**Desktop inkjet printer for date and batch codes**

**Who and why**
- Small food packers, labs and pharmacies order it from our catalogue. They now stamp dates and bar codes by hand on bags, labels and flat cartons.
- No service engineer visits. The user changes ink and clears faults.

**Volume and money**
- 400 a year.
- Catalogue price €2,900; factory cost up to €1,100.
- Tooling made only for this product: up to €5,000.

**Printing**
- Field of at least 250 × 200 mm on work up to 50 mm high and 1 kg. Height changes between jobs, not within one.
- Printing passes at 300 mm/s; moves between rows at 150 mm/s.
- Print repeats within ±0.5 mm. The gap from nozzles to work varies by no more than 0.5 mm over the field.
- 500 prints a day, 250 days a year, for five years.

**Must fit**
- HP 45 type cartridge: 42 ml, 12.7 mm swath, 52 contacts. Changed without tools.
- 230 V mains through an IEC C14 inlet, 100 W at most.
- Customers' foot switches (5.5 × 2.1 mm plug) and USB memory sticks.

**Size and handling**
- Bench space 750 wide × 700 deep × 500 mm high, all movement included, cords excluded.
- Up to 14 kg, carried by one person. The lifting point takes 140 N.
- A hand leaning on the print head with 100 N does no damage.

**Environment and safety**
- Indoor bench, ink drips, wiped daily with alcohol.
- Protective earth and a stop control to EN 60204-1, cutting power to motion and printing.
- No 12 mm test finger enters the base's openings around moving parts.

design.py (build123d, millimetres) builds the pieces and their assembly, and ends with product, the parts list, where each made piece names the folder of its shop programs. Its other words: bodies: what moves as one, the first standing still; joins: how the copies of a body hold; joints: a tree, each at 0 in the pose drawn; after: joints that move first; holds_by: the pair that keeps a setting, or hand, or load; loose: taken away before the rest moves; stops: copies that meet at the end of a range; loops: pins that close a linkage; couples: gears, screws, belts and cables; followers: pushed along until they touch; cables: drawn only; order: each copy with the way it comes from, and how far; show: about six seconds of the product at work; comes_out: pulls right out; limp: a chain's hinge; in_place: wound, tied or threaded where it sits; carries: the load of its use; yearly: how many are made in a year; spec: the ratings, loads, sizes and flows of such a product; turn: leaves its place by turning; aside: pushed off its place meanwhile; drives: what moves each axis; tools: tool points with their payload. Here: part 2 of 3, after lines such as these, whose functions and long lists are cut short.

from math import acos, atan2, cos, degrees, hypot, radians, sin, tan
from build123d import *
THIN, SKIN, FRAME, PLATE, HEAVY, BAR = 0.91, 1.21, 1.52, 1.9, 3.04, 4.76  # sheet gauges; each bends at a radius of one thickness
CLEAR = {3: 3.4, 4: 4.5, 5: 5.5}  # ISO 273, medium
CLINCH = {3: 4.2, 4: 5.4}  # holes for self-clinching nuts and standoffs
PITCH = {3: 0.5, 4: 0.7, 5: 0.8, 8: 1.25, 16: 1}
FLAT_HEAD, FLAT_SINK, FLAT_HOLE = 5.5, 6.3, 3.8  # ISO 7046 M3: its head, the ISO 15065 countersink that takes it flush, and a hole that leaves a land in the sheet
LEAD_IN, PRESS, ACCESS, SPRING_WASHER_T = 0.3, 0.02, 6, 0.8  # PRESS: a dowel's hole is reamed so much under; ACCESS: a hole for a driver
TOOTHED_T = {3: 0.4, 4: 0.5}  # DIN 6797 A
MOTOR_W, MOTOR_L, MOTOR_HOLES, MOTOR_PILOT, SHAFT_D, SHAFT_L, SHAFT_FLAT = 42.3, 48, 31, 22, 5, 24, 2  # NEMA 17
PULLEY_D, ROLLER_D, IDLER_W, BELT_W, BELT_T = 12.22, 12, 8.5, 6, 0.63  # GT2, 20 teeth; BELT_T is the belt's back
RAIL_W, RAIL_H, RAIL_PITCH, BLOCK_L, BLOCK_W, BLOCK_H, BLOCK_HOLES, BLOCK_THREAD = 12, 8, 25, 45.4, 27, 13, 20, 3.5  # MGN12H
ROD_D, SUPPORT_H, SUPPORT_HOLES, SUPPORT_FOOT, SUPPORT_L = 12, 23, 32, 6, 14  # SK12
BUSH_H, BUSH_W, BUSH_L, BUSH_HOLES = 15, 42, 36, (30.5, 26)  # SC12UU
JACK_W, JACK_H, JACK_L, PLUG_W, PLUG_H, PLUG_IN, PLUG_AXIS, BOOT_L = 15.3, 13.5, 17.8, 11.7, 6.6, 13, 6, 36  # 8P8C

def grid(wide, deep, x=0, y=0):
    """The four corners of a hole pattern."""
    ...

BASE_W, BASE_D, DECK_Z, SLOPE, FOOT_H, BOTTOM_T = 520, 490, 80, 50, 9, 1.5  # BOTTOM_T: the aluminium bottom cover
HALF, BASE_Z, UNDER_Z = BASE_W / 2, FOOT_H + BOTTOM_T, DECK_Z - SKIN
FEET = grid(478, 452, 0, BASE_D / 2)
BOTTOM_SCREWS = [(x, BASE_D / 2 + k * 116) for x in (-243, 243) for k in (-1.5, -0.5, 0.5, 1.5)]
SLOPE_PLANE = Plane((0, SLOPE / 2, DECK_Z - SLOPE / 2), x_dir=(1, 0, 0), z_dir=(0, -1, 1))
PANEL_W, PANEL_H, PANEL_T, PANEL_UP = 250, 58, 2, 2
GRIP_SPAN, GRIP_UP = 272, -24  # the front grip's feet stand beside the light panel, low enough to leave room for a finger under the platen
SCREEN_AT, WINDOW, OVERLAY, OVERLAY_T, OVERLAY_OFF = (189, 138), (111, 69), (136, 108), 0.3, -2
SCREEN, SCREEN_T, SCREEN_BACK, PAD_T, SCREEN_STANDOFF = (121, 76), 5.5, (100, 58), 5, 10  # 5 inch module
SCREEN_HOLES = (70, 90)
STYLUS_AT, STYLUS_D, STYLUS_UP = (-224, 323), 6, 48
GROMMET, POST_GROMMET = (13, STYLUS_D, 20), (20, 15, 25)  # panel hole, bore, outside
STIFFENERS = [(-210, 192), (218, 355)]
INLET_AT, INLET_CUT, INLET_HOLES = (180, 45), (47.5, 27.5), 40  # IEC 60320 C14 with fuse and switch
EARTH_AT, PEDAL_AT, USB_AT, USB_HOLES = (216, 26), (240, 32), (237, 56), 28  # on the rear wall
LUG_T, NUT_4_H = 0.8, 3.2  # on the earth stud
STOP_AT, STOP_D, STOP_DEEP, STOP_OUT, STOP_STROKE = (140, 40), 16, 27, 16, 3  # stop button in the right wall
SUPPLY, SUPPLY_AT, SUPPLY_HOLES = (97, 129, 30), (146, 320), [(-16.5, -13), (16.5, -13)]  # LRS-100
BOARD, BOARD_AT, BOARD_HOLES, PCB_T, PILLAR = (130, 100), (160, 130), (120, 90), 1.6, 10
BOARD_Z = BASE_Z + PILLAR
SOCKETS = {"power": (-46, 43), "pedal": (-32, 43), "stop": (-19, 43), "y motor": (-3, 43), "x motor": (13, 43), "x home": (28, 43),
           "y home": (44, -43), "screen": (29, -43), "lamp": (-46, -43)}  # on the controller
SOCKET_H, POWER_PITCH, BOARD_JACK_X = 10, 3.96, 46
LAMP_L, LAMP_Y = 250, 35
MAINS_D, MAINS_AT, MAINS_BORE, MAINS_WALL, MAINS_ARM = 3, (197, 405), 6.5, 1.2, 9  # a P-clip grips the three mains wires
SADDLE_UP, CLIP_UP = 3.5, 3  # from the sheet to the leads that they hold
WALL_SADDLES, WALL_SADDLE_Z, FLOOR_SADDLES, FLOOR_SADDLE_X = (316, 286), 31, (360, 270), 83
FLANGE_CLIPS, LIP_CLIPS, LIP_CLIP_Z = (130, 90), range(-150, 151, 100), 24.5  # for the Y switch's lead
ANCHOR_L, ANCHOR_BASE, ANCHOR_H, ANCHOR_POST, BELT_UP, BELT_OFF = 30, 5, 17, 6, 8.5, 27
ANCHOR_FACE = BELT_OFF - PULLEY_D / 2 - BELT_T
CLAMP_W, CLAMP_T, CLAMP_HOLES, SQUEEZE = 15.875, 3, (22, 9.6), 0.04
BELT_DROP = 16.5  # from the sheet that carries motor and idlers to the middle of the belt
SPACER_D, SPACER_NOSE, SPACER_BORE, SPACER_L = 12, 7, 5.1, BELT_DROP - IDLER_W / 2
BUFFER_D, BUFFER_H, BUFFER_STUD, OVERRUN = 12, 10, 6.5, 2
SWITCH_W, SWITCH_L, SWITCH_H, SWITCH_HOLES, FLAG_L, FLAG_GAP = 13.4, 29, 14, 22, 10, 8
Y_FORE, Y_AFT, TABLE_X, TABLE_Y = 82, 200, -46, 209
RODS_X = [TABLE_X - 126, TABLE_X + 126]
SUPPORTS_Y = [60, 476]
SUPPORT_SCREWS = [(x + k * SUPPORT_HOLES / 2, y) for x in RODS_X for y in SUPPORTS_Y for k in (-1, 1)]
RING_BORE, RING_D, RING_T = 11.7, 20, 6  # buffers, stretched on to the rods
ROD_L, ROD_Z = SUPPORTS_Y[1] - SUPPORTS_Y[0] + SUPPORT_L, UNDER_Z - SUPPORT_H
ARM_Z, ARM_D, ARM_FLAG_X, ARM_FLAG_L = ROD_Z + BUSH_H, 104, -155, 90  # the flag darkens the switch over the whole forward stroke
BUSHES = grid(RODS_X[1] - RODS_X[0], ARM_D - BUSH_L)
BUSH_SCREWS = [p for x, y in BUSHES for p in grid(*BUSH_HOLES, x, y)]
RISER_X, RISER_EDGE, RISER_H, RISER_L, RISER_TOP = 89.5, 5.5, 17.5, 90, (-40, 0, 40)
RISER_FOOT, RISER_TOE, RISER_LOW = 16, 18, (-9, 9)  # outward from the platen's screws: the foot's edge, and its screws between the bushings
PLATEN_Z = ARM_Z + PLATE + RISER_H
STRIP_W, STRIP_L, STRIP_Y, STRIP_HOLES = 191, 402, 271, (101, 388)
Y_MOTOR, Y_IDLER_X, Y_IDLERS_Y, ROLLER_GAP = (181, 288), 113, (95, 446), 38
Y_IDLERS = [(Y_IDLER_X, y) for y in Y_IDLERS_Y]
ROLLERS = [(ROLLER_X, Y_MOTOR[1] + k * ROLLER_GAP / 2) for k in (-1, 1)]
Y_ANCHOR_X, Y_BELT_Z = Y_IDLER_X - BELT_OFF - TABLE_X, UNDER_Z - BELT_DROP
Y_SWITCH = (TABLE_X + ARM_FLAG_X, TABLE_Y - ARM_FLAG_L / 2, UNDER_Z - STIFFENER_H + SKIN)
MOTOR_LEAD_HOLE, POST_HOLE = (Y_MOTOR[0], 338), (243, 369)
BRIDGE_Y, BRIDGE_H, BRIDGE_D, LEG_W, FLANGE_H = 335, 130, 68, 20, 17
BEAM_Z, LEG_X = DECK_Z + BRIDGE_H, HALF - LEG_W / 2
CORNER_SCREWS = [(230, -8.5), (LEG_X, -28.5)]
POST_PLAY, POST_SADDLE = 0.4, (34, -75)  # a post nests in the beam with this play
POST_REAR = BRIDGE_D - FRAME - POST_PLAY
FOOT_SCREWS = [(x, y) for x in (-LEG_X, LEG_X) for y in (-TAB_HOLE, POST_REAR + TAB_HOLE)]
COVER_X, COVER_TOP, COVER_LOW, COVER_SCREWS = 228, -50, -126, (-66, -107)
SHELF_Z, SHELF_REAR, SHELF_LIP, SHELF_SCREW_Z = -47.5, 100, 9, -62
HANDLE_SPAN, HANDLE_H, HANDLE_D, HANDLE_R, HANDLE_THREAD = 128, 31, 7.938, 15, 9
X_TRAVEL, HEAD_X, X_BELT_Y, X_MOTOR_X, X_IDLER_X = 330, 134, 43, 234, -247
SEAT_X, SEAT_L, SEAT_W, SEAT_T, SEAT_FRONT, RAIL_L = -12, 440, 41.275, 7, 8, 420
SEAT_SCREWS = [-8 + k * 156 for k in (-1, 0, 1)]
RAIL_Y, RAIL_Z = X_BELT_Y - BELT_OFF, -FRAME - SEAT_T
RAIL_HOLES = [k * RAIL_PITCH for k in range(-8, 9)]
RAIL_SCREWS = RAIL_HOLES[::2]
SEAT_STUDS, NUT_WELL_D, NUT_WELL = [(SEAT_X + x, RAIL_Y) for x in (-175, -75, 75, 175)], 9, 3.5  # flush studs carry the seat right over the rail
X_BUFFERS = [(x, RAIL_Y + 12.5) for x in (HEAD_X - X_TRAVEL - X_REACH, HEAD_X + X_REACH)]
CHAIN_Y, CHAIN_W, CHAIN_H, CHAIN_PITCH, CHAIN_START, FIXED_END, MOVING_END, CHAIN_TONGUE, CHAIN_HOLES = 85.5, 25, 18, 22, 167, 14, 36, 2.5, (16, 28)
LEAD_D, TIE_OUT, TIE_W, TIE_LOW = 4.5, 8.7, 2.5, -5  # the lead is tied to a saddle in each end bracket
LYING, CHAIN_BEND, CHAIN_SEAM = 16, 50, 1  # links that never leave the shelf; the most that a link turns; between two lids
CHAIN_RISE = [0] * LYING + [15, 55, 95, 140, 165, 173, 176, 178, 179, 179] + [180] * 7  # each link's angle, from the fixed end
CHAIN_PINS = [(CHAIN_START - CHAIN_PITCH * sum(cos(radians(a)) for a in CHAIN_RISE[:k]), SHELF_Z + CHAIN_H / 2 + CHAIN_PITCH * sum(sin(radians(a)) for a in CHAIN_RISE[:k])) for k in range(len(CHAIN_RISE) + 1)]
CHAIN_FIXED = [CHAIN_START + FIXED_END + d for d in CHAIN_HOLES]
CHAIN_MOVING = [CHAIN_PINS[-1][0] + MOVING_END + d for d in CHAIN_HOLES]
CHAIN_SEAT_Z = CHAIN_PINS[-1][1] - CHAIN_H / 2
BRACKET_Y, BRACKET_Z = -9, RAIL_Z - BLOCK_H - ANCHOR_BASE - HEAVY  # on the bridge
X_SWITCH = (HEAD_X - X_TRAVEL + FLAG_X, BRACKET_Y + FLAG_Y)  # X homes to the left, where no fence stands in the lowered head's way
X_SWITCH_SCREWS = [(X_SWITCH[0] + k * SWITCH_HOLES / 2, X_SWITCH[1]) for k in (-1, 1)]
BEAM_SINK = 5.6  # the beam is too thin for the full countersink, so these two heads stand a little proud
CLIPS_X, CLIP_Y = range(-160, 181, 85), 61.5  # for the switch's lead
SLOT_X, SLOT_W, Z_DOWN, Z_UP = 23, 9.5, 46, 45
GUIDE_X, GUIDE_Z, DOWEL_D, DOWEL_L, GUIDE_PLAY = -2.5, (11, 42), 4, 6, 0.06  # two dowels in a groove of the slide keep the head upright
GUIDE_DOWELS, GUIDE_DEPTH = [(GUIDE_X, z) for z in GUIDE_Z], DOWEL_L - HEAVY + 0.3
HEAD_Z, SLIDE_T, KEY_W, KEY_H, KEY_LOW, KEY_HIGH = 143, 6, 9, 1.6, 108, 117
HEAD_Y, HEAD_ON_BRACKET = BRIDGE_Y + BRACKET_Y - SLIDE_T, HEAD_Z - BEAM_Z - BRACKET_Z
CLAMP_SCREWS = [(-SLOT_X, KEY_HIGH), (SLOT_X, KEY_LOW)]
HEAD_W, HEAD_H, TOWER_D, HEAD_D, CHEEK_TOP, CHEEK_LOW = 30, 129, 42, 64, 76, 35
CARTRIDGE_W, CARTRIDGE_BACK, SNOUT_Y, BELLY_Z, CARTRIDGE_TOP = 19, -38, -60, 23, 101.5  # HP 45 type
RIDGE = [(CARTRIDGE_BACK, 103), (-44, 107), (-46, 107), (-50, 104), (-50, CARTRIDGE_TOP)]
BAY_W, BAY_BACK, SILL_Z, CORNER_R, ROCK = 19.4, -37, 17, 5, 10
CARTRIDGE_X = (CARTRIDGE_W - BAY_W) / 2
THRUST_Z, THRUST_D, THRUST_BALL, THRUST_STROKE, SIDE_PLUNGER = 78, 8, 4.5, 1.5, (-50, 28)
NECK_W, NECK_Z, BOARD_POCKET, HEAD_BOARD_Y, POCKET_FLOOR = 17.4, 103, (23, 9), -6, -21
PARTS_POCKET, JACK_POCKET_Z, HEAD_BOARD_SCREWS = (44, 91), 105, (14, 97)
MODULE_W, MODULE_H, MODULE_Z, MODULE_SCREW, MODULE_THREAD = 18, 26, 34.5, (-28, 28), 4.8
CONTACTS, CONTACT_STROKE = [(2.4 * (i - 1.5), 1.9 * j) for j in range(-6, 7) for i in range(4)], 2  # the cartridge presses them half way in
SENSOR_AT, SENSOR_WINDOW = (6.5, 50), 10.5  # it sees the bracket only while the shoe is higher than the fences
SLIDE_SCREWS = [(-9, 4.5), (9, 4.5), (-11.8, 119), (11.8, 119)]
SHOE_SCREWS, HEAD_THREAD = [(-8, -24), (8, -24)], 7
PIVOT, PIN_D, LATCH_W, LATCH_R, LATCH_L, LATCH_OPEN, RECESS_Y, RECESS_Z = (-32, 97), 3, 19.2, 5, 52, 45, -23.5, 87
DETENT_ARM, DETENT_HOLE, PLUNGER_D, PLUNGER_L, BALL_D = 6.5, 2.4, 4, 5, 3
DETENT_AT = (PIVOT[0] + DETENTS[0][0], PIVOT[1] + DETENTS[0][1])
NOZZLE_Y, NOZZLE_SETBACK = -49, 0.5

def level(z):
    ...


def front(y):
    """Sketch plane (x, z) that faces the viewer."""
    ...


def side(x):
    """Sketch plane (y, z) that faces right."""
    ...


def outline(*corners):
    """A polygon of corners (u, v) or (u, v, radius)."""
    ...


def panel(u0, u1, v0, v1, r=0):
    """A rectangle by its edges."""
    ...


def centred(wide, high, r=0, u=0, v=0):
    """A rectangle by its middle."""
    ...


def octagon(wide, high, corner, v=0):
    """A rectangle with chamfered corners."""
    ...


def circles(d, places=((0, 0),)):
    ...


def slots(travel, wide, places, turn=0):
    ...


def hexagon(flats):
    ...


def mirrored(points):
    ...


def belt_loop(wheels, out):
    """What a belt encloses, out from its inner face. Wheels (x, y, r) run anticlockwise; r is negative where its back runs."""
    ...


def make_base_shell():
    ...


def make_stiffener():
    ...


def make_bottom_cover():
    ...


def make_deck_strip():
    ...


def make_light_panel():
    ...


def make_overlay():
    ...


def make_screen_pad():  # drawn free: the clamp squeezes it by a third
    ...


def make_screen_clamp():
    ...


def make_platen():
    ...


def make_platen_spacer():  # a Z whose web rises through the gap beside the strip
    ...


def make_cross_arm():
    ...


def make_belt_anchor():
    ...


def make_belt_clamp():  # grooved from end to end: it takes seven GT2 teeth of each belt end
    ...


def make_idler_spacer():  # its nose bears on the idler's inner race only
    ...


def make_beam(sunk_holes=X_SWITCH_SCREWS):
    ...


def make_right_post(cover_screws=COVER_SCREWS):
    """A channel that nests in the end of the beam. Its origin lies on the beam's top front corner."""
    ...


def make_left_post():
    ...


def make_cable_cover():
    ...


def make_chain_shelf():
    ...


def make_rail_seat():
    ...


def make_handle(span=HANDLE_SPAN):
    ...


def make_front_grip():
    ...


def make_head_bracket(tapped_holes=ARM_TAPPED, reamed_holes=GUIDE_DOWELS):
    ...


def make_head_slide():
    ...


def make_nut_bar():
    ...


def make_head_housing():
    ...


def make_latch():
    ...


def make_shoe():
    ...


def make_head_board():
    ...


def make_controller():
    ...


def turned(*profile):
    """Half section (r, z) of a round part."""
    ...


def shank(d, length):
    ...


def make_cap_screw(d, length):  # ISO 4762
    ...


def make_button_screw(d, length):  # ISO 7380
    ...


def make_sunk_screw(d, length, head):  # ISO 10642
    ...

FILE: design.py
def make_flat_screw(length):  # ISO 7046 M3: the cone ends in a short rim
    with BuildPart() as screw:
        add(make_sunk_screw(3, length, FLAT_SINK))
        extrude(circles(FLAT_HEAD), -length, mode=Mode.INTERSECT)
    return screw.part


def make_set_screw(d, length):  # ISO 4026
    with BuildPart() as screw:
        revolve(turned(*shank(d, length), (d / 2, 0), (0, 0)), Axis.Z)
        extrude(hexagon(d / 2), -d / 2, mode=Mode.SUBTRACT)
    return screw.part


def make_nut(d, flats, high):  # ISO 4032, ISO 4035 and hexagon pillars
    with BuildPart() as nut:
        extrude(hexagon(flats), high)
        revolve(turned((d / 2, 0), (0.48 * flats, 0), (0.6 * flats, 0.07 * flats), (0.6 * flats, high - 0.07 * flats), (0.48 * flats, high), (d / 2, high)), Axis.Z, mode=Mode.INTERSECT)
    return nut.part


def make_lock_nut(d=5, flats=8, hexagon_high=4.7, high=6.2):  # ISO 7040
    with BuildPart() as nut:
        add(make_nut(d, flats, hexagon_high))
        revolve(turned((d / 2, hexagon_high), (0.47 * flats, hexagon_high), (0.47 * flats, high - 0.5), (0.4 * flats, high), (d / 2, high)), Axis.Z)
    return nut.part


def make_ring(bore, outside, high):  # ISO 7089
    with BuildPart() as ring:
        revolve(turned((bore / 2, 0), (outside / 2, 0), (outside / 2, high), (bore / 2, high)), Axis.Z)
    return ring.part


def make_toothed_washer(d):  # DIN 6797 A, pressed flat
    with BuildPart() as washer:
        with BuildSketch():
            Circle(d)
            Circle(d / 2 + 0.1, mode=Mode.SUBTRACT)
            with PolarLocations(d, 2 * d):
                Rectangle(d / 2, 1.2, mode=Mode.SUBTRACT)
        extrude(amount=TOOTHED_T[d])
    return washer.part


def make_spring_washer():  # DIN 127 B for M3, pressed flat
    with BuildPart() as washer:
        add(make_ring(3.1, 6.2, SPRING_WASHER_T))
        extrude(panel(0, 4, -0.2, 0.2), SPRING_WASHER_T, mode=Mode.SUBTRACT)
    return washer.part


def make_clinch_nut(d):  # like the studs and standoffs, of the hardened grade for stainless sheet
    body, high = {3: (6.3, 1.5), 4: (7.9, 2)}[d]
    with BuildPart() as nut:
        revolve(turned((d / 2, -0.9), (CLINCH[d] / 2, -0.9), (CLINCH[d] / 2, 0), (body / 2, 0), (body / 2, high), (d / 2, high)), Axis.Z)
    return nut.part


def make_stud(d, length):  # self-clinching, flush
    with BuildPart() as stud:
        extrude(circles(d), length)
        chamfer(stud.edges().group_by(Axis.Z)[-1], 0.1 * d)
    return stud.part


def make_pin(d, length):  # dowels and guide rods, with a lead-in at each end
    with BuildPart() as pin:
        extrude(circles(d), length)
        chamfer(pin.edges().filter_by(GeomType.CIRCLE), 0.1 * d)
    return pin.part


# ================================================================ bought: drives and guides
def make_motor():
    holes = grid(MOTOR_HOLES, MOTOR_HOLES)
    with BuildPart() as motor:
        extrude(octagon(MOTOR_W, MOTOR_W, 3.5), 8)  # front cap
        extrude(level(8) * octagon(MOTOR_W - 0.4, MOTOR_W - 0.4, 6), MOTOR_L - 18)  # stator stack
        extrude(level(MOTOR_L) * octagon(MOTOR_W, MOTOR_W, 3.5), -10)  # rear cap
        chamfer(motor.edges().group_by(Axis.Z)[-1], 0.6)
        revolve(turned((0, 0), (MOTOR_PILOT / 2, 0), (MOTOR_PILOT / 2, -1.6), (MOTOR_PILOT / 2 - 0.4, -2), (0, -2)), Axis.Z)
        extrude(front(MOTOR_W / 2) * panel(-8, 8, 1, 8), -7)  # JST PH socket with its plug
        revolve(turned((0, -2), (2.53, -2), (2.53, 7.9), (13, 7.9), (13, 38.1), (2.53, 38.1), (2.53, MOTOR_L - 1), (4.5, MOTOR_L - 1), (4.5, MOTOR_L), (0, MOTOR_L)), Axis.Z, mode=Mode.SUBTRACT)
        extrude(circles(3, holes), MOTOR_L, mode=Mode.SUBTRACT)
        extrude(level(MOTOR_L) * circles(6, holes), -3, mode=Mode.SUBTRACT)
    return motor.part


def make_motor_rotor():
    r = SHAFT_D / 2
    with BuildPart() as rotor:
        revolve(turned(*shank(SHAFT_D, SHAFT_L), (r, 8), (12.8, 8), (12.8, 38), (r, 38), (r, MOTOR_L - 0.3), (0, MOTOR_L - 0.3)), Axis.Z)
        extrude(level(-4) * panel(SHAFT_FLAT, SHAFT_D, -r, r), -SHAFT_L, mode=Mode.SUBTRACT)
    return rotor.part


def make_pulley():
    with BuildPart() as pulley:
        revolve(turned((2.51, -5), (8, -5), (8, -3.5), (PULLEY_D / 2, -3.5), (PULLEY_D / 2, 3.5), (8, 3.5), (8, 11), (2.51, 11)), Axis.Z)
        with BuildSketch():
            with PolarLocations(PULLEY_D / 2 - 0.2, 20):
                Circle(0.56)
        extrude(amount=3.5, both=True, mode=Mode.SUBTRACT)
        extrude(side(0) * circles(3, [(0, 7.5)]), 8, mode=Mode.SUBTRACT)
    return pulley.part


def make_idler_wheel(d, teeth=0):
    half = IDLER_W / 2 - 0.1
    with BuildPart() as wheel:
        revolve(turned((5, -half), (9, -half), (9, -3.3), (d / 2, -3.3), (d / 2, 3.3), (9, 3.3), (9, half), (5, half), (4.03, 3), (4.03, 2.05), (4.53, 2.05), (4.53, -2.05), (4.03, -2.05), (4.03, -3)), Axis.Z)
        if teeth:
            with BuildSketch():
                with PolarLocations(d / 2 - 0.2, teeth):
                    Circle(0.56)
            extrude(amount=3.3, both=True, mode=Mode.SUBTRACT)
    return wheel.part


def make_idler_race():
    half = IDLER_W / 2
    with BuildPart() as race:
        revolve(turned((2.52, -half), (4, -half), (4, -2), (4.5, -2), (4.5, 2), (4, 2), (4, half), (2.52, half)), Axis.Z)
    return race.part


def make_belt(wheels):  # the belt's back without its teeth
    with BuildPart() as belt:
        extrude(belt_loop(wheels, BELT_T), BELT_W / 2, both=True)
        extrude(belt_loop(wheels, 0), BELT_W / 2, both=True, mode=Mode.SUBTRACT)
    return belt.part


def rail_section(play=0):
    half = RAIL_W / 2 + play
    right = [(half, 0), (half, 4.5), (half - 1, 5.5), (half, 6.5), (half, RAIL_H + play)]
    return outline(*right, *[(-y, z) for y, z in right[::-1]])


def make_rail():
    with BuildPart() as rail:
        extrude(side(0) * rail_section(), RAIL_L / 2, both=True)
        with Locations(*[(x, 0, RAIL_H) for x in RAIL_HOLES]):
            CounterBoreHole(1.75, 3, 4.5)
    return rail.part


def make_rail_block():
    with BuildPart() as block:
        extrude(level(BLOCK_H) * centred(BLOCK_L, BLOCK_W), -10)
        extrude(side(0) * rail_section(0.03), BLOCK_L, both=True, mode=Mode.SUBTRACT)
        extrude(level(BLOCK_H) * circles(3, grid(BLOCK_HOLES, BLOCK_HOLES)), -BLOCK_THREAD, mode=Mode.SUBTRACT)
        extrude(level(BLOCK_H) * circles(2.5, grid(BLOCK_HOLES, BLOCK_HOLES)), -BLOCK_THREAD - 1, mode=Mode.SUBTRACT)
    return block.part


def make_rod_support():
    right = [(21, 0), (21, SUPPORT_FOOT), (10, SUPPORT_FOOT), (10, 37.5)]
    with BuildPart() as support:
        extrude(front(0) * outline(*right, *[(-x, z) for x, z in right[::-1]]), SUPPORT_L / 2, both=True)
        extrude(front(0) * circles(ROD_D, [(0, SUPPORT_H)]), SUPPORT_L, both=True, mode=Mode.SUBTRACT)
        chamfer(support.edges().filter_by(GeomType.CIRCLE), 0.5)
        extrude(front(0) * panel(-0.6, 0.6, SUPPORT_H, 38), SUPPORT_L, both=True, mode=Mode.SUBTRACT)
        extrude(side(0) * circles(CLEAR[4], [(0, 33)]), 10, mode=Mode.SUBTRACT)
        extrude(side(0) * circles(4, [(0, 33)]), -10, mode=Mode.SUBTRACT)
        extrude(circles(CLEAR[5], mirrored([(SUPPORT_HOLES / 2, 0)])), SUPPORT_FOOT, mode=Mode.SUBTRACT)
    return support.part


def make_ball_bushing():
    right = [(BUSH_W / 2, 0), (BUSH_W / 2, -12), (16, -12), (16, -22), (10, -28)]
    with BuildPart() as bushing:
        extrude(front(0) * outline(*right, *[(-x, z) for x, z in right[::-1]]), BUSH_L / 2, both=True)
        extrude(front(0) * circles(ROD_D + 0.04, [(0, -BUSH_H)]), BUSH_L, both=True, mode=Mode.SUBTRACT)
        chamfer(bushing.edges().filter_by(GeomType.CIRCLE), 0.5)
        extrude(circles(5, grid(*BUSH_HOLES)), -11, mode=Mode.SUBTRACT)
    return bushing.part


def make_buffer():
    with BuildPart() as buffer:
        revolve(turned(*shank(4, BUFFER_STUD), (2, 0), (BUFFER_D / 2, 0), (BUFFER_D / 2, BUFFER_H, 0.5), (0, BUFFER_H)), Axis.Z)
    return buffer.part


def chain_plate(start, end, pin, socket):
    """A side plate from start to end: round about one pin, and hollow for its neighbour's round end about the other."""
    with BuildSketch() as plate:
        add(panel(start, end, -CHAIN_H / 2, CHAIN_H / 2))
        if pin is not None:
            add(circles(CHAIN_H, [(pin, 0)]))
        if socket is not None:
            add(circles(CHAIN_H + 0.4, [(socket, 0)]), mode=Mode.SUBTRACT)
    return plate.sketch


def make_chain_link(pins=True, eyes=True):
    """Its pins lie on the origin, its eyes one pitch along x. An end bracket has a tongue in place of one or the other."""
    half, gap, far = CHAIN_W / 2, 5.7, CHAIN_PITCH
    start, end = 0 if pins else far - FIXED_END, far if eyes else MOVING_END
    inner_end = end - gap * eyes
    with BuildPart() as link:
        extrude(front(half) * chain_plate(max(start, gap), end, far if eyes else None, 0 if pins else None), 1.8)
        extrude(front(half - 2) * chain_plate(start, inner_end, 0 if pins else None, far if eyes else None), 2)
        extrude(front(half) * centred(3, CHAIN_H, 0, far / 2), 4)
        for z in [-CHAIN_H / 2] * pins + [CHAIN_H / 2 - CHAIN_TONGUE] * eyes:  # cross bars
            extrude(level(z) * panel(max(start, gap), inner_end, 0, half - 4), CHAIN_TONGUE)
        if pins:
            extrude(front(half - 0.2) * circles(5), 2)
        if eyes:
            extrude(level(CHAIN_H / 2) * panel(start + CHAIN_SEAM / 2 * pins, far - CHAIN_SEAM / 2, 0, half - 4.2), -CHAIN_TONGUE)  # lid on the outside of the bend
            extrude(front(half) * panel(far, far + gap - 0.05, 0, CHAIN_H / 2), 1.8)  # stop against bending backward
            extrude(front(half) * circles(5.2, [(far, 0)]), 2, mode=Mode.SUBTRACT)
        mirror(about=Plane.XZ)
        if pins != eyes:
            root, way, z = (end, 1, -CHAIN_H / 2) if pins else (start, -1, CHAIN_H / 2 - CHAIN_TONGUE)
            extrude(level(z) * panel(root, root + way * (CHAIN_HOLES[1] + 6), -half, half), CHAIN_TONGUE)
            extrude(level(z) * circles(CLEAR[3], [(root + way * d, 0) for d in CHAIN_HOLES]), CHAIN_TONGUE, mode=Mode.SUBTRACT)
            x, floor = TIE_OUT if pins else far - TIE_OUT, way * (CHAIN_TONGUE - CHAIN_H / 2)
            for half_long, top, mode in ((3, -LEAD_D / 2, Mode.ADD), (1.5, TIE_LOW, Mode.SUBTRACT)):  # saddle and its tunnel
                extrude(front(0) * panel(x - half_long, x + half_long, *sorted((floor, way * top))), LEAD_D / 2, both=True, mode=mode)
    return link.part


def make_cable_tie():
    r = LEAD_D / 2
    with BuildPart() as tie:
        extrude(side(0) * panel(r, r + 4, -4, 0), TIE_W / 2 + 1, both=True)  # head
        for out, mode in ((1, Mode.ADD), (0, Mode.SUBTRACT)):
            extrude(side(0) * (circles(LEAD_D + 2 * out) + panel(-r - out, r + out, TIE_LOW - out, 0)), TIE_W / 2, both=True, mode=mode)
    return tie.part


def make_cable_clip():
    with BuildPart() as clip:
        extrude(centred(14, 6.5, 1), 1)
        extrude(side(0) * outline((-2.2, 1), (2.2, 1), (2.2, 4.8, 1), (-2.2, 4.8, 1)), 3, both=True)
        extrude(side(0) * (circles(2.5, [(0, CLIP_UP)]) + panel(-0.9, 0.9, CLIP_UP, 5)), 3, both=True, mode=Mode.SUBTRACT)
    return clip.part


def make_cable_saddle():  # its leads lie side by side under a sprung bar
    with BuildPart() as saddle:
        extrude(centred(12, 26, 1), 1.2)
        extrude(side(0) * centred(23, 2 * SADDLE_UP, 1, 0, SADDLE_UP), 4, both=True)
        extrude(side(0) * centred(20, LEAD_D + 0.1, 0, 0, SADDLE_UP), 4, both=True, mode=Mode.SUBTRACT)
    return saddle.part


def make_mains_clip():
    middle = [(0, MAINS_BORE / 2 + MAINS_WALL)]
    with BuildPart() as clip:
        extrude(side(0) * (circles(MAINS_BORE + 2 * MAINS_WALL, middle) + panel(0, MAINS_ARM + 4.5, 0, 2 * MAINS_WALL)), 4.5, both=True)
        extrude(side(0) * circles(MAINS_BORE, middle), 4.5, both=True, mode=Mode.SUBTRACT)
        extrude(circles(CLEAR[3], [(0, MAINS_ARM)]), 2 * MAINS_WALL, mode=Mode.SUBTRACT)
    return clip.part


# ================================================================ bought: head
def make_cartridge():
    top = CARTRIDGE_TOP
    with BuildPart() as cartridge:
        extrude(side(0) * outline((CARTRIDGE_BACK, 0), *RIDGE, (-97, top, 2), (-97, 84), (-93, 81), (-93, BELLY_Z, 1), (SNOUT_Y, BELLY_Z), (SNOUT_Y, 0)), CARTRIDGE_W / 2, both=True)
        chamfer(cartridge.edges().group_by(Axis.Z)[0], 1)
        extrude(centred(12, 16, 1, 0, NOZZLE_Y), NOZZLE_SETBACK - PLATE)  # nozzle plate
        extrude(side(0) * circles(1.2, [(-93 + 2.5 * k, top) for k in range(5)]), CARTRIDGE_W, both=True, mode=Mode.SUBTRACT)  # finger grip
    return cartridge.part


def make_contact_module():  # a plain block that guides the pins
    face = BAY_BACK - HEAD_BOARD_Y
    with BuildPart() as module:
        extrude(front(0) * octagon(MODULE_W, MODULE_H, 2), -face)
        extrude(front(face + 1) * centred(9.1, 24.5), -CONTACT_STROKE - 1.2, mode=Mode.SUBTRACT)
        extrude(front(face) * circles(1.06, CONTACTS), -1, mode=Mode.SUBTRACT)
        extrude(side(-MODULE_W / 2) * circles(3, [(MODULE_SCREW[0] - HEAD_BOARD_Y, MODULE_SCREW[1] - MODULE_Z)]), MODULE_THREAD, mode=Mode.SUBTRACT)
    return module.part


def make_contact_pins():
    long = CONTACT_STROKE + 1
    with BuildPart() as pins:
        extrude(front(long) * centred(9, 24.4), -1)
        extrude(front(long) * circles(1, CONTACTS), long)
    return pins.part


def make_height_sensor():
    with BuildPart() as sensor:
        extrude(centred(7, 7), SLIDE_T - HEAD_BOARD_Y - PCB_T - 1.4)
    return sensor.part


def make_thrust_plunger():
    r, long, bore = THRUST_D / 2, POCKET_FLOOR - BAY_BACK, THRUST_BALL / 2 + 0.05
    with BuildPart() as sleeve:
        revolve(turned((0, -long), (r, -long), (r, -1), (r - 1, 0), (2.15, 0), (bore, -0.3), (bore, -8), (0, -8)), Axis.Z)
        extrude(level(-long) * hexagon(4), 3, mode=Mode.SUBTRACT)
    return sleeve.part


def make_plunger():
    with BuildPart() as sleeve:
        revolve(turned((0, -PLUNGER_L), (PLUNGER_D / 2 - 0.3, -PLUNGER_L), (PLUNGER_D / 2 + 0.02, 0.5 - PLUNGER_L), (PLUNGER_D / 2 + 0.02, 0), (1.38, 0), (1.55, -0.3), (1.55, -4.5), (0, -4.5)), Axis.Z)
    return sleeve.part


def make_ball(d):
    with BuildPart() as ball:
        Sphere(d / 2)
    return ball.part


def make_lead_jack():
    """Stands on z = 0, its mouth at y = 0, facing +y."""
    with BuildPart() as jack:
        extrude(panel(-JACK_W / 2, JACK_W / 2, -JACK_L, 0), JACK_H)
        extrude(front(0) * centred(PLUG_W + 0.2, PLUG_H + 0.2, 0, 0, PLUG_AXIS), PLUG_IN, mode=Mode.SUBTRACT)
        extrude(side(0) * outline((0, 9), (0, 11.8), (-1.5, 11.8), (-1.5, 12.6), (-PLUG_IN, 12.6), (-PLUG_IN, 9)), 3.2, both=True, mode=Mode.SUBTRACT)
    return jack.part


def make_lead_plug():
    """As it sits in its jack."""
    with BuildPart() as plug:
        extrude(front(1) * centred(PLUG_W, PLUG_H, 0, 0, PLUG_AXIS), PLUG_IN + 1)
        loft([front(y) * centred(wide, high, 2.5, 0, PLUG_AXIS) for y, wide, high in ((1, 13.5, 8), (13, 13.5, 8), (19, 10.5, 8), (BOOT_L, 9, 7))], ruled=True)  # boot
        for y in (22, 26, 30):
            extrude(front(y) * (centred(6, 2, 0, 0, PLUG_AXIS - 4) + centred(6, 2, 0, 0, PLUG_AXIS + 4)), 1.2, mode=Mode.SUBTRACT)
        extrude(side(0) * outline((-12.5, 9), (-11, 9), (-9, 10.2), (-2, 11), (5, 11), (5, 11.7), (-1.55, 11.7), (-1.55, 12.3), (-9.5, 11)), 3, both=True)  # latching tab
    return plug.part


# ================================================================ bought: electrics and fittings
def make_screen():
    with BuildPart() as screen:
        extrude(centred(*SCREEN), -SCREEN_T)
        extrude(centred(WINDOW[0] - 0.6, WINDOW[1] - 0.6, 1), SKIN)  # touch glass
        extrude(level(-SCREEN_T) * centred(SCREEN_BACK[0] - 4, SCREEN_BACK[1] - 4, 2), -4)  # its board
        for y in (-20, 20):  # serial and USB sockets with their plugs
            extrude(level(-SCREEN_T - 4) * centred(12.4, 10, 0, 0, y), -6)
    return screen.part


TERMINALS = {name: 9.5 * k for k, name in zip(range(3, -4, -1), ("L", "N", "PE", "-", "-2", "+", "+2"))}
INLET_TABS = {"L": 14, "N": 4, "PE": -14}


def make_power_supply():
    wide, deep, high = SUPPLY
    with BuildPart() as supply:
        extrude(side(0) * outline((-deep / 2, 0), (deep / 2, 0), (deep / 2, 18), (deep / 2 - 14, 18), (deep / 2 - 14, high), (-deep / 2, high)), wide / 2, both=True)
        extrude(level(18) * circles(6, [(x, deep / 2 - 7) for x in TERMINALS.values()]), -2, mode=Mode.SUBTRACT)
        extrude(level(high) * slots(80, 3, [(8 * k, -8) for k in range(-5, 6)], 90), -1, mode=Mode.SUBTRACT)
        extrude(circles(3, SUPPLY_HOLES), 5, mode=Mode.SUBTRACT)
    return supply.part


def make_mains_inlet():
    with BuildPart() as inlet:
        extrude(front(0) * outline((-27, -15, 2), (0, -27, 6), (27, -15, 2), (27, 15, 2), (0, 27, 6), (-27, 15, 2)), -3)
        extrude(front(0) * centred(INLET_CUT[0] - 0.5, INLET_CUT[1] - 0.5, 1), 20)
        extrude(front(3) * centred(16.5, 24, 3, -13), 16, mode=Mode.SUBTRACT)  # C14 well
        extrude(front(3) * centred(6, 22, 0, 1), 1, mode=Mode.SUBTRACT)  # fuse drawer
        extrude(side(9) * outline((3, -8), (4, -8), (7, 8), (3, 8)), 11)  # rocker
        for x in INLET_TABS.values():
            extrude(front(-20) * centred(4, 8, 0, x), 14)  # tabs in insulated receptacles
        extrude(front(3) * circles(CLEAR[3], [(0, k * INLET_HOLES / 2) for k in (-1, 1)]), 3, mode=Mode.SUBTRACT)
    return inlet.part


def make_pedal_socket():
    with BuildPart() as socket:
        revolve(turned((0, -13), (3.25, -13), (3.25, -8), (4, -8), (4, 0), (5, 0), (5, 2), (2.8, 2), (2.8, -7), (0, -7)), Axis.Z)
    return socket.part


def make_stop_switch():
    r = STOP_D / 2
    with BuildPart() as switch:
        revolve(turned((0, -STOP_DEEP), (6.5, -STOP_DEEP), (6.5, -12), (r, -12), (r, 0), (10, 0), (10, 4), (4.05, 4), (4.05, -6 - STOP_STROKE), (0, -6 - STOP_STROKE)), Axis.Z)
    return switch.part


def make_stop_knob():
    neck = 4 + STOP_STROKE + 0.5
    with BuildPart() as knob:
        revolve(turned((0, -6), (4, -6), (4, neck), (12, neck, 1), (12, STOP_OUT, 5), (0, STOP_OUT)), Axis.Z)
    return knob.part


def make_usb_socket():
    with BuildPart() as socket:
        extrude(front(0) * slots(USB_HOLES, 9, [(0, 0)]), 7)
        extrude(front(0) * centred(18, 11, 2), 28)
        extrude(front(0) * centred(12.5, 5.1), 9, mode=Mode.SUBTRACT)  # USB A
        extrude(front(0) * circles(3, mirrored([(USB_HOLES / 2, 0)])), 7, mode=Mode.SUBTRACT)
    return socket.part


def make_earth_lug():
    with BuildPart() as lug:
        extrude(circles(8), LUG_T)
        extrude(panel(-12, 0, -2.5, 2.5), LUG_T)
        extrude(circles(4.5, [(-11, 0)]), 10)
        extrude(circles(4.3), LUG_T, mode=Mode.SUBTRACT)
    return lug.part


def make_home_switch():
    with BuildPart() as switch:
        extrude(centred(SWITCH_L, SWITCH_W, 2), 5.5)
        extrude(centred(6, SWITCH_W), SWITCH_H)
        extrude(level(6) * centred(6, 6), SWITCH_H, mode=Mode.SUBTRACT)
        extrude(circles(3, mirrored([(SWITCH_HOLES / 2, 0)])), 5.5, mode=Mode.SUBTRACT)
    return switch.part


def make_connector(ways, pitch=2.5):
    """A keyed JST header with its plug."""
    long = pitch * (ways - 1) + 4.9
    with BuildPart() as connector:
        extrude(centred(long, 5.8), 7)
        extrude(centred(long - 1.6, 4.1), SOCKET_H)
        extrude(level(3) * centred(1.5, 1.6, 0, 0, 2.9), 4, mode=Mode.SUBTRACT)
    return connector.part


def make_lamp_strip():
    with BuildPart() as strip:
        extrude(centred(LAMP_L, 10), 2.5)
    return strip.part


def make_grommet(hole, bore, outside):
    with BuildPart() as grommet:
        revolve(turned((bore / 2, 3), (outside / 2, 3, 2), (outside / 2, 0), (hole / 2, 0), (hole / 2, -SKIN), (hole / 2 + 0.8, -SKIN), (hole / 2 - 0.5, -SKIN - 2.5), (bore / 2, -SKIN - 2.5)), Axis.Z)
    return grommet.part


def make_stylus():
    r = STYLUS_D / 2 - 0.1
    with BuildPart() as stylus:
        revolve(turned((0, -52), (0.6, -52), (r, -40), (r, STYLUS_UP, 1), (0, STYLUS_UP)), Axis.Z)
        extrude(front(0) * outline((2, 3), (5, 3), (5, 17), (6.2, 22), (5.2, 22), (3.6, 17), (3.6, 7), (2, 7)), 1.5, both=True)  # clip
    return stylus.part


def make_foot():
    with BuildPart() as foot:
        revolve(turned((2.2, 0), (8.5, 0), (6.5, -FOOT_H, 1.5), (4.2, -FOOT_H), (4.2, -4), (2.2, -4)), Axis.Z)
    return foot.part


# ================================================================ places
UP, DOWN, FORE, AFT, LEFT, RIGHT = (0, 0, 1), (0, 0, -1), (0, -1, 0), (0, 1, 0), (-1, 0, 0), (1, 0, 0)


def at(x, y, z, up=UP, along=None):
    """A place whose z axis points up the way given."""
    return Plane((x, y, z), x_dir=along or (AFT if up[0] else RIGHT), z_dir=up).location


TABLE, BRIDGE, HEAD = Pos(TABLE_X, TABLE_Y, 0), Pos(0, BRIDGE_Y, BEAM_Z), Pos(HEAD_X, HEAD_Y, HEAD_Z)
MOTORS = [BRIDGE * Pos(X_MOTOR_X, X_BELT_Y, 0), Pos(*Y_MOTOR, DECK_Z)]
PULLEYS = [motor * Pos(0, 0, -t - BELT_DROP) for motor, t in zip(MOTORS, (FRAME, SKIN))]
AXLES = [BRIDGE * at(X_IDLER_X, X_BELT_Y, -FRAME, DOWN)] + [at(x, y, UNDER_Z, DOWN) for x, y in Y_IDLERS + ROLLERS]
ANCHORS = [BRIDGE * Pos(HEAD_X, RAIL_Y, BRACKET_Z + HEAVY), TABLE * at(Y_ANCHOR_X, 0, ARM_Z, DOWN, AFT)]
CLAMPS = [anchor * at(0, ANCHOR_FACE + BELT_T - SQUEEZE, BELT_UP, AFT) for anchor in ANCHORS]
SUPPORTS = [at(x, y, UNDER_Z, DOWN) for x in RODS_X for y in SUPPORTS_Y]  # pinch screws from the right, so that a socket reaches the nuts by the left wall
SWITCHES = [BRIDGE * at(*X_SWITCH, -FRAME, DOWN), at(*Y_SWITCH, UP, FORE)]
CORNERS = [BRIDGE * at(x, y, z, way) for x, z in mirrored(CORNER_SCREWS) for y, way in ((0, FORE), (BRIDGE_D, AFT))]
CORNER_NUTS = [place * Pos(0, 0, -2 * FRAME - POST_PLAY * (k % 2)) for k, place in enumerate(CORNERS)]
RISERS = [TABLE * at(k * RISER_X, 0, ARM_Z + PLATE, UP, way) for k, way in ((-1, LEFT), (1, RIGHT))]
SADDLES = [*[at(HALF - SKIN, y, WALL_SADDLE_Z, LEFT) for y in WALL_SADDLES], BRIDGE * at(HALF - FRAME, *POST_SADDLE, LEFT, UP), *[at(FLOOR_SADDLE_X, y, BASE_Z, UP, AFT) for y in FLOOR_SADDLES]]
MAINS_CLIP, STOP = Pos(*MAINS_AT, BASE_Z), at(HALF, *STOP_AT, RIGHT)
GRIP = SLOPE_PLANE.location * Pos(0, GRIP_UP, 0)

CHAIN_SEATS = [BRIDGE * Pos(x, CHAIN_Y, z) for holes, z in ((CHAIN_FIXED, SHELF_Z), (CHAIN_MOVING, CHAIN_SEAT_Z)) for x in holes]
MOTOR_SEATS = [place * at(x, y, -t, DOWN) for place, t in zip(MOTORS, (FRAME, SKIN)) for x, y in grid(MOTOR_HOLES, MOTOR_HOLES)]
BLOCK_SEATS = [ANCHORS[0] * at(x, y, -HEAVY, DOWN) for x, y in grid(BLOCK_HOLES, BLOCK_HOLES)]
SUPPLY_SEATS = [Pos(*SUPPLY_AT) * at(x, y, FOOT_H, DOWN) for x, y in SUPPLY_HOLES]
EARTH_SEATS = [at(EARTH_AT[0], BASE_D - SKIN - k * (TOOTHED_T[4] + LUG_T + NUT_4_H), EARTH_AT[1], FORE, way) for k, way in enumerate((RIGHT, UP))]  # the inlet's wire has its own nut
LINKS = [BRIDGE * Pos(x, CHAIN_Y, z) * Rot(0, 180 + rise, 0) for (x, z), rise in zip(CHAIN_PINS, CHAIN_RISE + [180])]
ON_BOARD = Pos(*BOARD_AT, BOARD_Z + PCB_T)
JACKS = [HEAD * at(0, HEAD_BOARD_Y, HEAD_H, FORE), ON_BOARD * Pos(BOARD_JACK_X, BOARD[1] / 2, 0)]
LATCH = HEAD * Pos(0, *PIVOT)
STALL = HEAD * Pos(CARTRIDGE_X, 0, 0)
BALLS = [HEAD * Pos(LATCH_W / 2 + (BALL_D**2 - DETENT_HOLE**2) ** 0.5 / 2, *DETENT_AT), STALL * Pos((CARTRIDGE_W + BALL_D) / 2, *SIDE_PLUNGER)]
THRUST, PINS = HEAD * Pos(0, CARTRIDGE_BACK + THRUST_BALL / 2, THRUST_Z), STALL * Pos(0, CARTRIDGE_BACK, MODULE_Z)
FLIP = Rot(180, 0, 0)
X_WHEELS = [(X_IDLER_X, 0, PULLEY_D / 2), (X_MOTOR_X, 0, PULLEY_D / 2)]
Y_WHEELS = [(*Y_IDLERS[0], PULLEY_D / 2), (*ROLLERS[0], -ROLLER_D / 2 - BELT_T), (*Y_MOTOR, PULLEY_D / 2), (*ROLLERS[1], -ROLLER_D / 2 - BELT_T), (*Y_IDLERS[1], PULLEY_D / 2)]


def rear_wall(x, z, out=0, way=AFT):
    return at(x, BASE_D + out, z, way)


if __name__ == "__main__":
    button_3x6, button_3x8, cap_3x6, cap_3x8, flat_3x8 = make_button_screw(3, 6), make_button_screw(3, 8), make_cap_screw(3, 6), make_cap_screw(3, 8), make_flat_screw(8)
    button_4x10, button_5x16, button_5x10, tie_screw = make_button_screw(4, 10), make_button_screw(5, 16), make_button_screw(5, 10), make_cap_screw(3, 35)
    clinch_3, clinch_4, link = make_clinch_nut(3), make_clinch_nut(4), make_chain_link()
    motor, rotor, pulley, race, spacer = make_motor(), make_motor_rotor(), make_pulley(), make_idler_race(), make_idler_spacer()
    assembly = Compound(children=[
        make_base_shell(),  # Base shell-1
        *[Pos(x, y, UNDER_Z) * make_stiffener() for x, y in STIFFENERS],  # Stiffener
        SLOPE_PLANE.location * Pos(0, PANEL_UP, -SKIN - PANEL_T) * make_light_panel(),  # Light panel-1
        GRIP * make_front_grip(),  # Front grip-1
        *[GRIP * at(k * GRIP_SPAN / 2, 0, -SKIN, DOWN) * button_4x10 for k in (-1, 1)],  # Grip screw
        Pos(0, 0, FOOT_H) * make_bottom_cover(),  # Bottom cover-1
        *[Pos(x, y, BASE_Z + SKIN) * clinch_3 for x, y in BOTTOM_SCREWS],  # Bottom nut
        *[at(x, y, FOOT_H, DOWN) * button_3x6 for x, y in BOTTOM_SCREWS],  # Bottom screw
        *[Pos(x, y, FOOT_H) * make_foot() for x, y in FEET],  # Foot
        *[Pos(x, y, BASE_Z + SKIN) * clinch_4 for x, y in FEET],  # Foot nut
        *[at(x, y, FOOT_H - 4, DOWN) * button_4x10 for x, y in FEET],  # Foot screw
        Pos(TABLE_X, STRIP_Y, DECK_Z) * make_deck_strip(),  # Deck strip-1
        *[at(x, y, UNDER_Z, DOWN) * clinch_3 for x, y in grid(*STRIP_HOLES, TABLE_X, STRIP_Y)],  # Strip nut
        *[Pos(x, y, DECK_Z + THIN) * button_3x6 for x, y in grid(*STRIP_HOLES, TABLE_X, STRIP_Y)],  # Strip screw
        *[Pos(x, y, DECK_Z) * make_grommet(*GROMMET) for x, y in (STYLUS_AT, MOTOR_LEAD_HOLE)],  # Grommet
        Pos(*POST_HOLE, DECK_Z) * make_grommet(*POST_GROMMET),  # Post grommet-1
        Pos(*STYLUS_AT, DECK_Z) * make_stylus(),  # Stylus-1

        Pos(*SCREEN_AT, UNDER_Z) * make_screen(),  # Screen-1
        Pos(*SCREEN_AT, DECK_Z) * make_overlay(),  # Overlay-1
        Pos(*SCREEN_AT, DECK_Z - SCREEN_STANDOFF) * make_screen_pad(),  # Screen pad-1
        Pos(*SCREEN_AT, DECK_Z - SCREEN_STANDOFF - SKIN) * make_screen_clamp(),  # Screen clamp-1
        *[at(x, y, DECK_Z, DOWN) * make_ring(3, CLINCH[3], SCREEN_STANDOFF) for x, y in grid(*SCREEN_HOLES, *SCREEN_AT)],  # Screen standoff
        *[at(x, y, DECK_Z - SCREEN_STANDOFF - SKIN, DOWN) * button_3x6 for x, y in grid(*SCREEN_HOLES, *SCREEN_AT)],  # Screen screw
        Pos(*BOARD_AT, BOARD_Z) * make_controller(),  # Controller-1
        *[Pos(x, y, BASE_Z) * make_nut(3, 5.5, PILLAR) for x, y in grid(*BOARD_HOLES, *BOARD_AT)],  # Pillar
        *[at(x, y, FOOT_H, DOWN) * make_button_screw(3, 5) for x, y in grid(*BOARD_HOLES, *BOARD_AT)],  # Pillar screw
        *[ON_BOARD * Pos(x, y, 0) * button_3x6 for x, y in grid(*BOARD_HOLES)],  # Controller screw
        *[ON_BOARD * Pos(*SOCKETS[name]) * make_connector(2, POWER_PITCH) for name in ("power", "stop")],  # Power connector
        *[ON_BOARD * Pos(*SOCKETS[name]) * make_connector(2) for name in ("pedal", "lamp")],  # Two-way connector
        *[ON_BOARD * Pos(*SOCKETS[name]) * make_connector(3) for name in ("x home", "y home")],  # Three-way connector
        *[ON_BOARD * Pos(*SOCKETS[name]) * make_connector(4) for name in ("x motor", "y motor", "screen")],  # Four-way connector
        Pos(*SUPPLY_AT, BASE_Z) * make_power_supply(),  # Power supply-1
        *[place * make_toothed_washer(3) for place in SUPPLY_SEATS],  # Supply washer
        *[place * Pos(0, 0, TOOTHED_T[3]) * make_ring(3.2, 7, 0.5) for place in SUPPLY_SEATS],  # Supply ring
        *[place * Pos(0, 0, TOOTHED_T[3] + 0.5) * make_button_screw(3, 5) for place in SUPPLY_SEATS],  # Supply screw
        Pos(0, LAMP_Y, BASE_Z) * make_lamp_strip(),  # Lamp strip-1
        rear_wall(*INLET_AT, way=UP) * make_mains_inlet(),  # Mains inlet-1
        *[rear_wall(INLET_AT[0], INLET_AT[1] + k * INLET_HOLES / 2, -SKIN, FORE) * clinch_3 for k in (-1, 1)],  # Inlet nut
        *[rear_wall(INLET_AT[0], INLET_AT[1] + k * INLET_HOLES / 2, 3) * button_3x8 for k in (-1, 1)],  # Inlet screw
        rear_wall(*EARTH_AT, 0, FORE) * make_stud(4, 12),  # Earth stud-1
        *[place * make_toothed_washer(4) for place in EARTH_SEATS],  # Toothed washer
        *[place * Pos(0, 0, TOOTHED_T[4]) * make_earth_lug() for place in EARTH_SEATS],  # Earth lug
        *[place * Pos(0, 0, TOOTHED_T[4] + LUG_T) * make_nut(4, 7, NUT_4_H) for place in EARTH_SEATS],  # Earth nut
        MAINS_CLIP * make_mains_clip(),  # Mains clip-1
        MAINS_CLIP * Pos(0, MAINS_ARM, 2 * MAINS_WALL) * button_3x6,  # Clip screw-1
        MAINS_CLIP * at(0, MAINS_ARM, -BOTTOM_T, DOWN) * clinch_3,  # Clip nut-1
        *[place * make_cable_saddle() for place in SADDLES],  # Cable saddle
        STOP * make_stop_switch(),  # Stop switch-1
        STOP * make_stop_knob(),  # Stop knob-1
        STOP * at(0, 0, -SKIN, DOWN) * make_nut(STOP_D, 19, 3),  # Stop nut-1
        rear_wall(*PEDAL_AT) * make_pedal_socket(),  # Pedal socket-1
        rear_wall(*PEDAL_AT, -SKIN, FORE) * make_nut(8, 13, 4),  # Pedal nut-1
        rear_wall(*USB_AT, -SKIN, UP) * make_usb_socket(),  # USB socket-1
        *[rear_wall(USB_AT[0] + k * USB_HOLES / 2, USB_AT[1]) * button_3x6 for k in (-1, 1)],  # USB screw

        *[place * motor for place in MOTORS],  # Motor
        *[place * rotor for place in MOTORS],  # Motor rotor
        *[place * Pos(x, y, MOTOR_L - 3) * tie_screw for place in MOTORS for x, y in grid(MOTOR_HOLES, MOTOR_HOLES)],  # Tie screw
        *[place * make_spring_washer() for place in MOTOR_SEATS + BLOCK_SEATS],  # Spring washer
        *[place * Pos(0, 0, SPRING_WASHER_T) * cap_3x6 for place in MOTOR_SEATS],  # Motor screw
        *[place * pulley for place in PULLEYS],  # Pulley
        *[place * at(SHAFT_FLAT + 6, 0, 7.5, RIGHT) * make_set_screw(3, 6) for place in PULLEYS],  # Set screw
        *[AXLES[k] * Pos(0, 0, -t) * make_stud(5, 30) for k, t in ((0, FRAME), (1, SKIN), (3, SKIN), (4, SKIN))],  # Idler stud
        Pos(*Y_IDLERS[1], DECK_Z) * make_button_screw(5, 30),  # Tension screw-1
        *[axle * spacer for axle in AXLES],  # Idler spacer
        *[axle * Pos(0, 0, BELT_DROP) * race for axle in AXLES[:3]],  # Idler race
        *[axle * Pos(0, 0, BELT_DROP) * make_idler_wheel(PULLEY_D, 20) for axle in AXLES[:3]],  # Idler
        *[axle * Pos(0, 0, BELT_DROP) * race for axle in AXLES[3:]],  # Roller race
        *[axle * Pos(0, 0, BELT_DROP) * make_idler_wheel(ROLLER_D) for axle in AXLES[3:]],  # Roller
        *[axle * Pos(0, 0, SPACER_L + IDLER_W) * make_lock_nut() for axle in AXLES],  # Idler nut
        BRIDGE * Pos(0, X_BELT_Y, -FRAME - BELT_DROP) * make_belt(X_WHEELS),  # X belt-1
        Pos(0, 0, Y_BELT_Z) * make_belt(Y_WHEELS),  # Y belt-1
        *[place * make_belt_anchor() for place in ANCHORS],  # Belt anchor
        *[place * make_belt_clamp() for place in CLAMPS],  # Belt clamp
        *[place * Pos(x, y, CLAMP_T) * button_3x8 for place in CLAMPS for x, y in grid(*CLAMP_HOLES)],  # Belt screw
        *[place * make_home_switch() for place in SWITCHES],  # Home switch
        *[BRIDGE * Pos(x, y, (FLAT_SINK - BEAM_SINK) / 2) * flat_3x8 for x, y in X_SWITCH_SCREWS],  # Flush screw
        *[SWITCHES[1] * at(k * SWITCH_HOLES / 2, 0, -SKIN, DOWN) * button_3x6 for k in (-1, 1)],  # Switch screw
        *[BRIDGE * at(x, y, RAIL_Z, DOWN) * make_buffer() for x, y in X_BUFFERS],  # Buffer

        *[place * make_rod_support() for place in SUPPORTS],  # Rod support
        *[place * at(10, 0, 33, RIGHT) * make_cap_screw(4, 20) for place in SUPPORTS],  # Pinch screw
        *[Pos(x, y, DECK_Z) * button_5x16 for x, y in SUPPORT_SCREWS],  # Support screw
        *[at(x, y, UNDER_Z - SUPPORT_FOOT, DOWN) * make_lock_nut() for x, y in SUPPORT_SCREWS],  # Support nut
        *[at(x, SUPPORTS_Y[0] - SUPPORT_L / 2, ROD_Z, AFT) * make_pin(ROD_D, ROD_L) for x in RODS_X],  # Guide rod
        *[at(x, y + way[1] * SUPPORT_L / 2, ROD_Z, way) * make_ring(RING_BORE, RING_D, RING_T) for x in RODS_X for y, way in zip(SUPPORTS_Y, (AFT, FORE))],  # Buffer ring
        *[TABLE * Pos(x, y, ARM_Z) * make_ball_bushing() for x, y in BUSHES],  # Ball bushing
        TABLE * Pos(0, 0, ARM_Z) * make_cross_arm(),  # Cross arm-1
        *[TABLE * Pos(x, y, ARM_Z + PLATE) * button_5x10 for x, y in BUSH_SCREWS],  # Bushing screw
        *[ANCHORS[1] * at(x, y, -PLATE, DOWN) * clinch_3 for x, y in grid(BLOCK_HOLES, BLOCK_HOLES)],  # Anchor nut
        *[ANCHORS[1] * Pos(x, y, ANCHOR_BASE) * make_button_screw(3, 10) for x, y in grid(BLOCK_HOLES, BLOCK_HOLES)],  # Anchor screw
        *[place * make_platen_spacer() for place in RISERS],  # Platen spacer
        *[place * Pos(RISER_TOE, y, PLATE) * clinch_3 for place in RISERS for y in RISER_LOW],  # Spacer nut
        *[place * at(0, y, RISER_H - PLATE, DOWN) * clinch_3 for place in RISERS for y in RISER_TOP],  # Platen nut
        *[place * at(RISER_TOE, y, -PLATE, DOWN) * button_3x6 for place in RISERS for y in RISER_LOW],  # Spacer screw
        TABLE * Pos(0, 0, PLATEN_Z) * make_platen(),  # Platen-1
        *[TABLE * Pos(x, y, PLATEN_Z + PLATE) * flat_3x8 for x in (-RISER_X, RISER_X) for y in RISER_TOP],  # Platen screw

        BRIDGE * make_beam(),  # Beam-1
        BRIDGE * Pos(-HALF, 0, 0) * make_left_post(),  # Left post-1
        BRIDGE * Pos(HALF, 0, 0) * make_right_post(),  # Right post-1
        *[place * button_3x6 for place in CORNERS],  # Corner screw
        *[place * FLIP * clinch_3 for place in CORNER_NUTS],  # Corner nut
        *[Pos(x, BRIDGE_Y + y, DECK_Z + FRAME) * make_button_screw(4, 6) for x, y in FOOT_SCREWS],  # Bridge screw
        *[at(x, BRIDGE_Y + y, UNDER_Z, DOWN) * clinch_4 for x, y in FOOT_SCREWS],  # Bridge nut
        BRIDGE * Pos(HALF, 0, 0) * make_cable_cover(),  # Cable cover-1
        *[BRIDGE * at(LEG_X, -THIN, z, FORE) * button_3x6 for z in COVER_SCREWS],  # Cover screw
        *[BRIDGE * at(LEG_X, 2 * FRAME, z, AFT) * clinch_3 for z in COVER_SCREWS],  # Cover nut
        BRIDGE * Pos(0, POST_REAR, SHELF_Z) * make_chain_shelf(),  # Chain shelf-1
        *[BRIDGE * at(x, POST_REAR + SKIN, SHELF_SCREW_Z, AFT) * button_3x6 for x in (-LEG_X, LEG_X)],  # Shelf screw
        *[BRIDGE * at(x, POST_REAR - FRAME, SHELF_SCREW_Z, FORE) * clinch_3 for x in (-LEG_X, LEG_X)],  # Shelf nut
        LINKS[0] * Pos(-CHAIN_PITCH, 0, 0) * make_chain_link(pins=False),  # Chain fixed end-1
        *[place * link for place in LINKS[:-1]],  # Chain link
        LINKS[-1] * make_chain_link(eyes=False),  # Chain moving end-1
        *[place * Pos(0, 0, CHAIN_TONGUE) * button_3x6 for place in CHAIN_SEATS],  # Chain screw
        *[place * at(0, 0, -SKIN, DOWN) * clinch_3 for place in CHAIN_SEATS[:2]],  # Chain nut
        *[BRIDGE * Pos(x + TIE_OUT, CHAIN_Y, z) * make_cable_tie() for x, z in (CHAIN_PINS[0], CHAIN_PINS[-1])],  # Cable tie
        *[BRIDGE * at(x, CLIP_Y, -FRAME, DOWN) * make_cable_clip() for x in CLIPS_X],  # Cable clip
        *[at(Y_SWITCH[0], y, Y_SWITCH[2], UP, AFT) * make_cable_clip() for y in FLANGE_CLIPS],  # Flange clip
        *[at(x, SKIN, LIP_CLIP_Z, AFT) * make_cable_clip() for x in LIP_CLIPS],  # Lip clip
        BRIDGE * Pos(0, X_BELT_Y, 0) * make_handle(),  # Handle-1
        *[BRIDGE * at(k * HANDLE_SPAN / 2, X_BELT_Y, RAIL_Z, DOWN) * make_sunk_screw(4, 16, 8.96) for k in (-1, 1)],  # Handle screw
        BRIDGE * Pos(0, 0, RAIL_Z) * make_rail_seat(),  # Rail seat-1
        *[BRIDGE * Pos(x, X_BELT_Y, 0) * cap_3x8 for x in SEAT_SCREWS],  # Seat screw
        *[BRIDGE * at(x, y, 0, DOWN) * make_stud(3, 8) for x, y in SEAT_STUDS],  # Seat stud
        *[BRIDGE * at(x, y, RAIL_Z + NUT_WELL, DOWN) * make_nut(3, 5.5, 2.4) for x, y in SEAT_STUDS],  # Seat nut
        BRIDGE * at(SEAT_X, RAIL_Y, RAIL_Z, DOWN) * make_rail(),  # Rail-1
        *[BRIDGE * at(SEAT_X + x, RAIL_Y, RAIL_Z - 3.5, DOWN) * cap_3x8 for x in RAIL_SCREWS],  # Rail screw
        BRIDGE * at(HEAD_X, RAIL_Y, RAIL_Z, DOWN) * make_rail_block(),  # Rail block-1
        BRIDGE * Pos(HEAD_X, BRACKET_Y, BRACKET_Z) * make_head_bracket(),  # Head bracket-1
        *[BRIDGE * at(HEAD_X + x, BRACKET_Y + HEAVY, BRACKET_Z + z, FORE) * make_pin(DOWEL_D, DOWEL_L) for x, z in GUIDE_DOWELS],  # Guide dowel
        *[place * Pos(0, 0, SPRING_WASHER_T) * make_cap_screw(3, 12) for place in BLOCK_SEATS],  # Block screw

        HEAD * make_head_slide(),  # Head slide-1
        HEAD * at(0, SLIDE_T + HEAVY + BAR, (KEY_LOW + KEY_HIGH) / 2, FORE) * Rot(0, 0, degrees(atan2(KEY_LOW - KEY_HIGH, 2 * SLOT_X))) * make_nut_bar(),  # Nut bar-1
        *[HEAD * at(x, 0, z, FORE) * make_ring(4.3, 9, 0.8) for x, z in CLAMP_SCREWS],  # Clamp washer
        *[HEAD * at(x, -0.8, z, FORE) * make_cap_screw(4, 14) for x, z in CLAMP_SCREWS],  # Clamp screw
        HEAD * make_head_housing(),  # Head housing-1
        *[HEAD * at(x, SLIDE_T - 0.04, z, AFT) * make_sunk_screw(3, 12, 6.72) for x, z in SLIDE_SCREWS],  # Slide screw
        HEAD * at(0, HEAD_BOARD_Y + PCB_T, 0, FORE) * make_head_board(),  # Head board-1
        *[HEAD * at(0, HEAD_BOARD_Y + PCB_T, z, AFT) * button_3x6 for z in HEAD_BOARD_SCREWS],  # Head board screw
        HEAD * at(SENSOR_AT[0], HEAD_BOARD_Y + PCB_T, SENSOR_AT[1], AFT) * make_height_sensor(),  # Height sensor-1
        STALL * Pos(0, HEAD_BOARD_Y, MODULE_Z) * make_contact_module(),  # Contact module-1
        PINS * make_contact_pins(),  # Contact pins-1
        HEAD * at(-HEAD_W / 2, *MODULE_SCREW, LEFT) * make_cap_screw(3, 10),  # Module screw-1
        *[place * make_lead_jack() for place in JACKS],  # Lead jack
        *[place * make_lead_plug() for place in JACKS],  # Lead plug
        HEAD * Pos(0, 0, -PLATE) * make_shoe(),  # Shoe-1
        *[HEAD * at(x, y, -PLATE, DOWN) * flat_3x8 for x, y in SHOE_SCREWS],  # Shoe screw
        STALL * make_cartridge(),  # Cartridge-1
        LATCH * make_latch(),  # Latch-1
        LATCH * at(HEAD_W / 2, 0, 0, LEFT) * make_pin(PIN_D, HEAD_W),  # Latch pin-1
        *[HEAD * at(BAY_W / 2, y, z, LEFT) * make_plunger() for y, z in (DETENT_AT, SIDE_PLUNGER)],  # Plunger
        *[place * make_ball(BALL_D) for place in BALLS],  # Plunger ball
        HEAD * at(0, BAY_BACK, THRUST_Z, FORE) * make_thrust_plunger(),  # Thrust plunger-1
        THRUST * make_ball(THRUST_BALL),  # Thrust ball-1
    ])


# ================================================================ the product
def copies(name, *numbers):
    """Copies 1 to n of a piece, or those from the first number to the second."""
    first, last = numbers if len(numbers) > 1 else (1, *numbers)
    return [f"{name}-{k}" for k in range(first, last + 1)]


def point(place, x=0, y=0, z=0):
    return tuple((place * Pos(x, y, z)).position)


def tapped(d, places, depth, z=0):
    """Tapped holes along z."""
    return [{"male": False, "d": d, "pitch": PITCH[d], "from": [x, y, z], "to": [x, y, z + depth]} for x, y in places]


def thread(d, start, end, male=False):
    return [{"male": male, "d": d, "pitch": PITCH[d], "from": start, "to": end}]


def made(name, material, finish, **more):
    return {name: {"folder": name.lower().replace(" ", "_"), "material": material, "finish": finish, **more}}


def unit(name, material, finish, grams, **more):
    return {"bought": name, "material": material, "finish": finish, "grams": grams, **more}
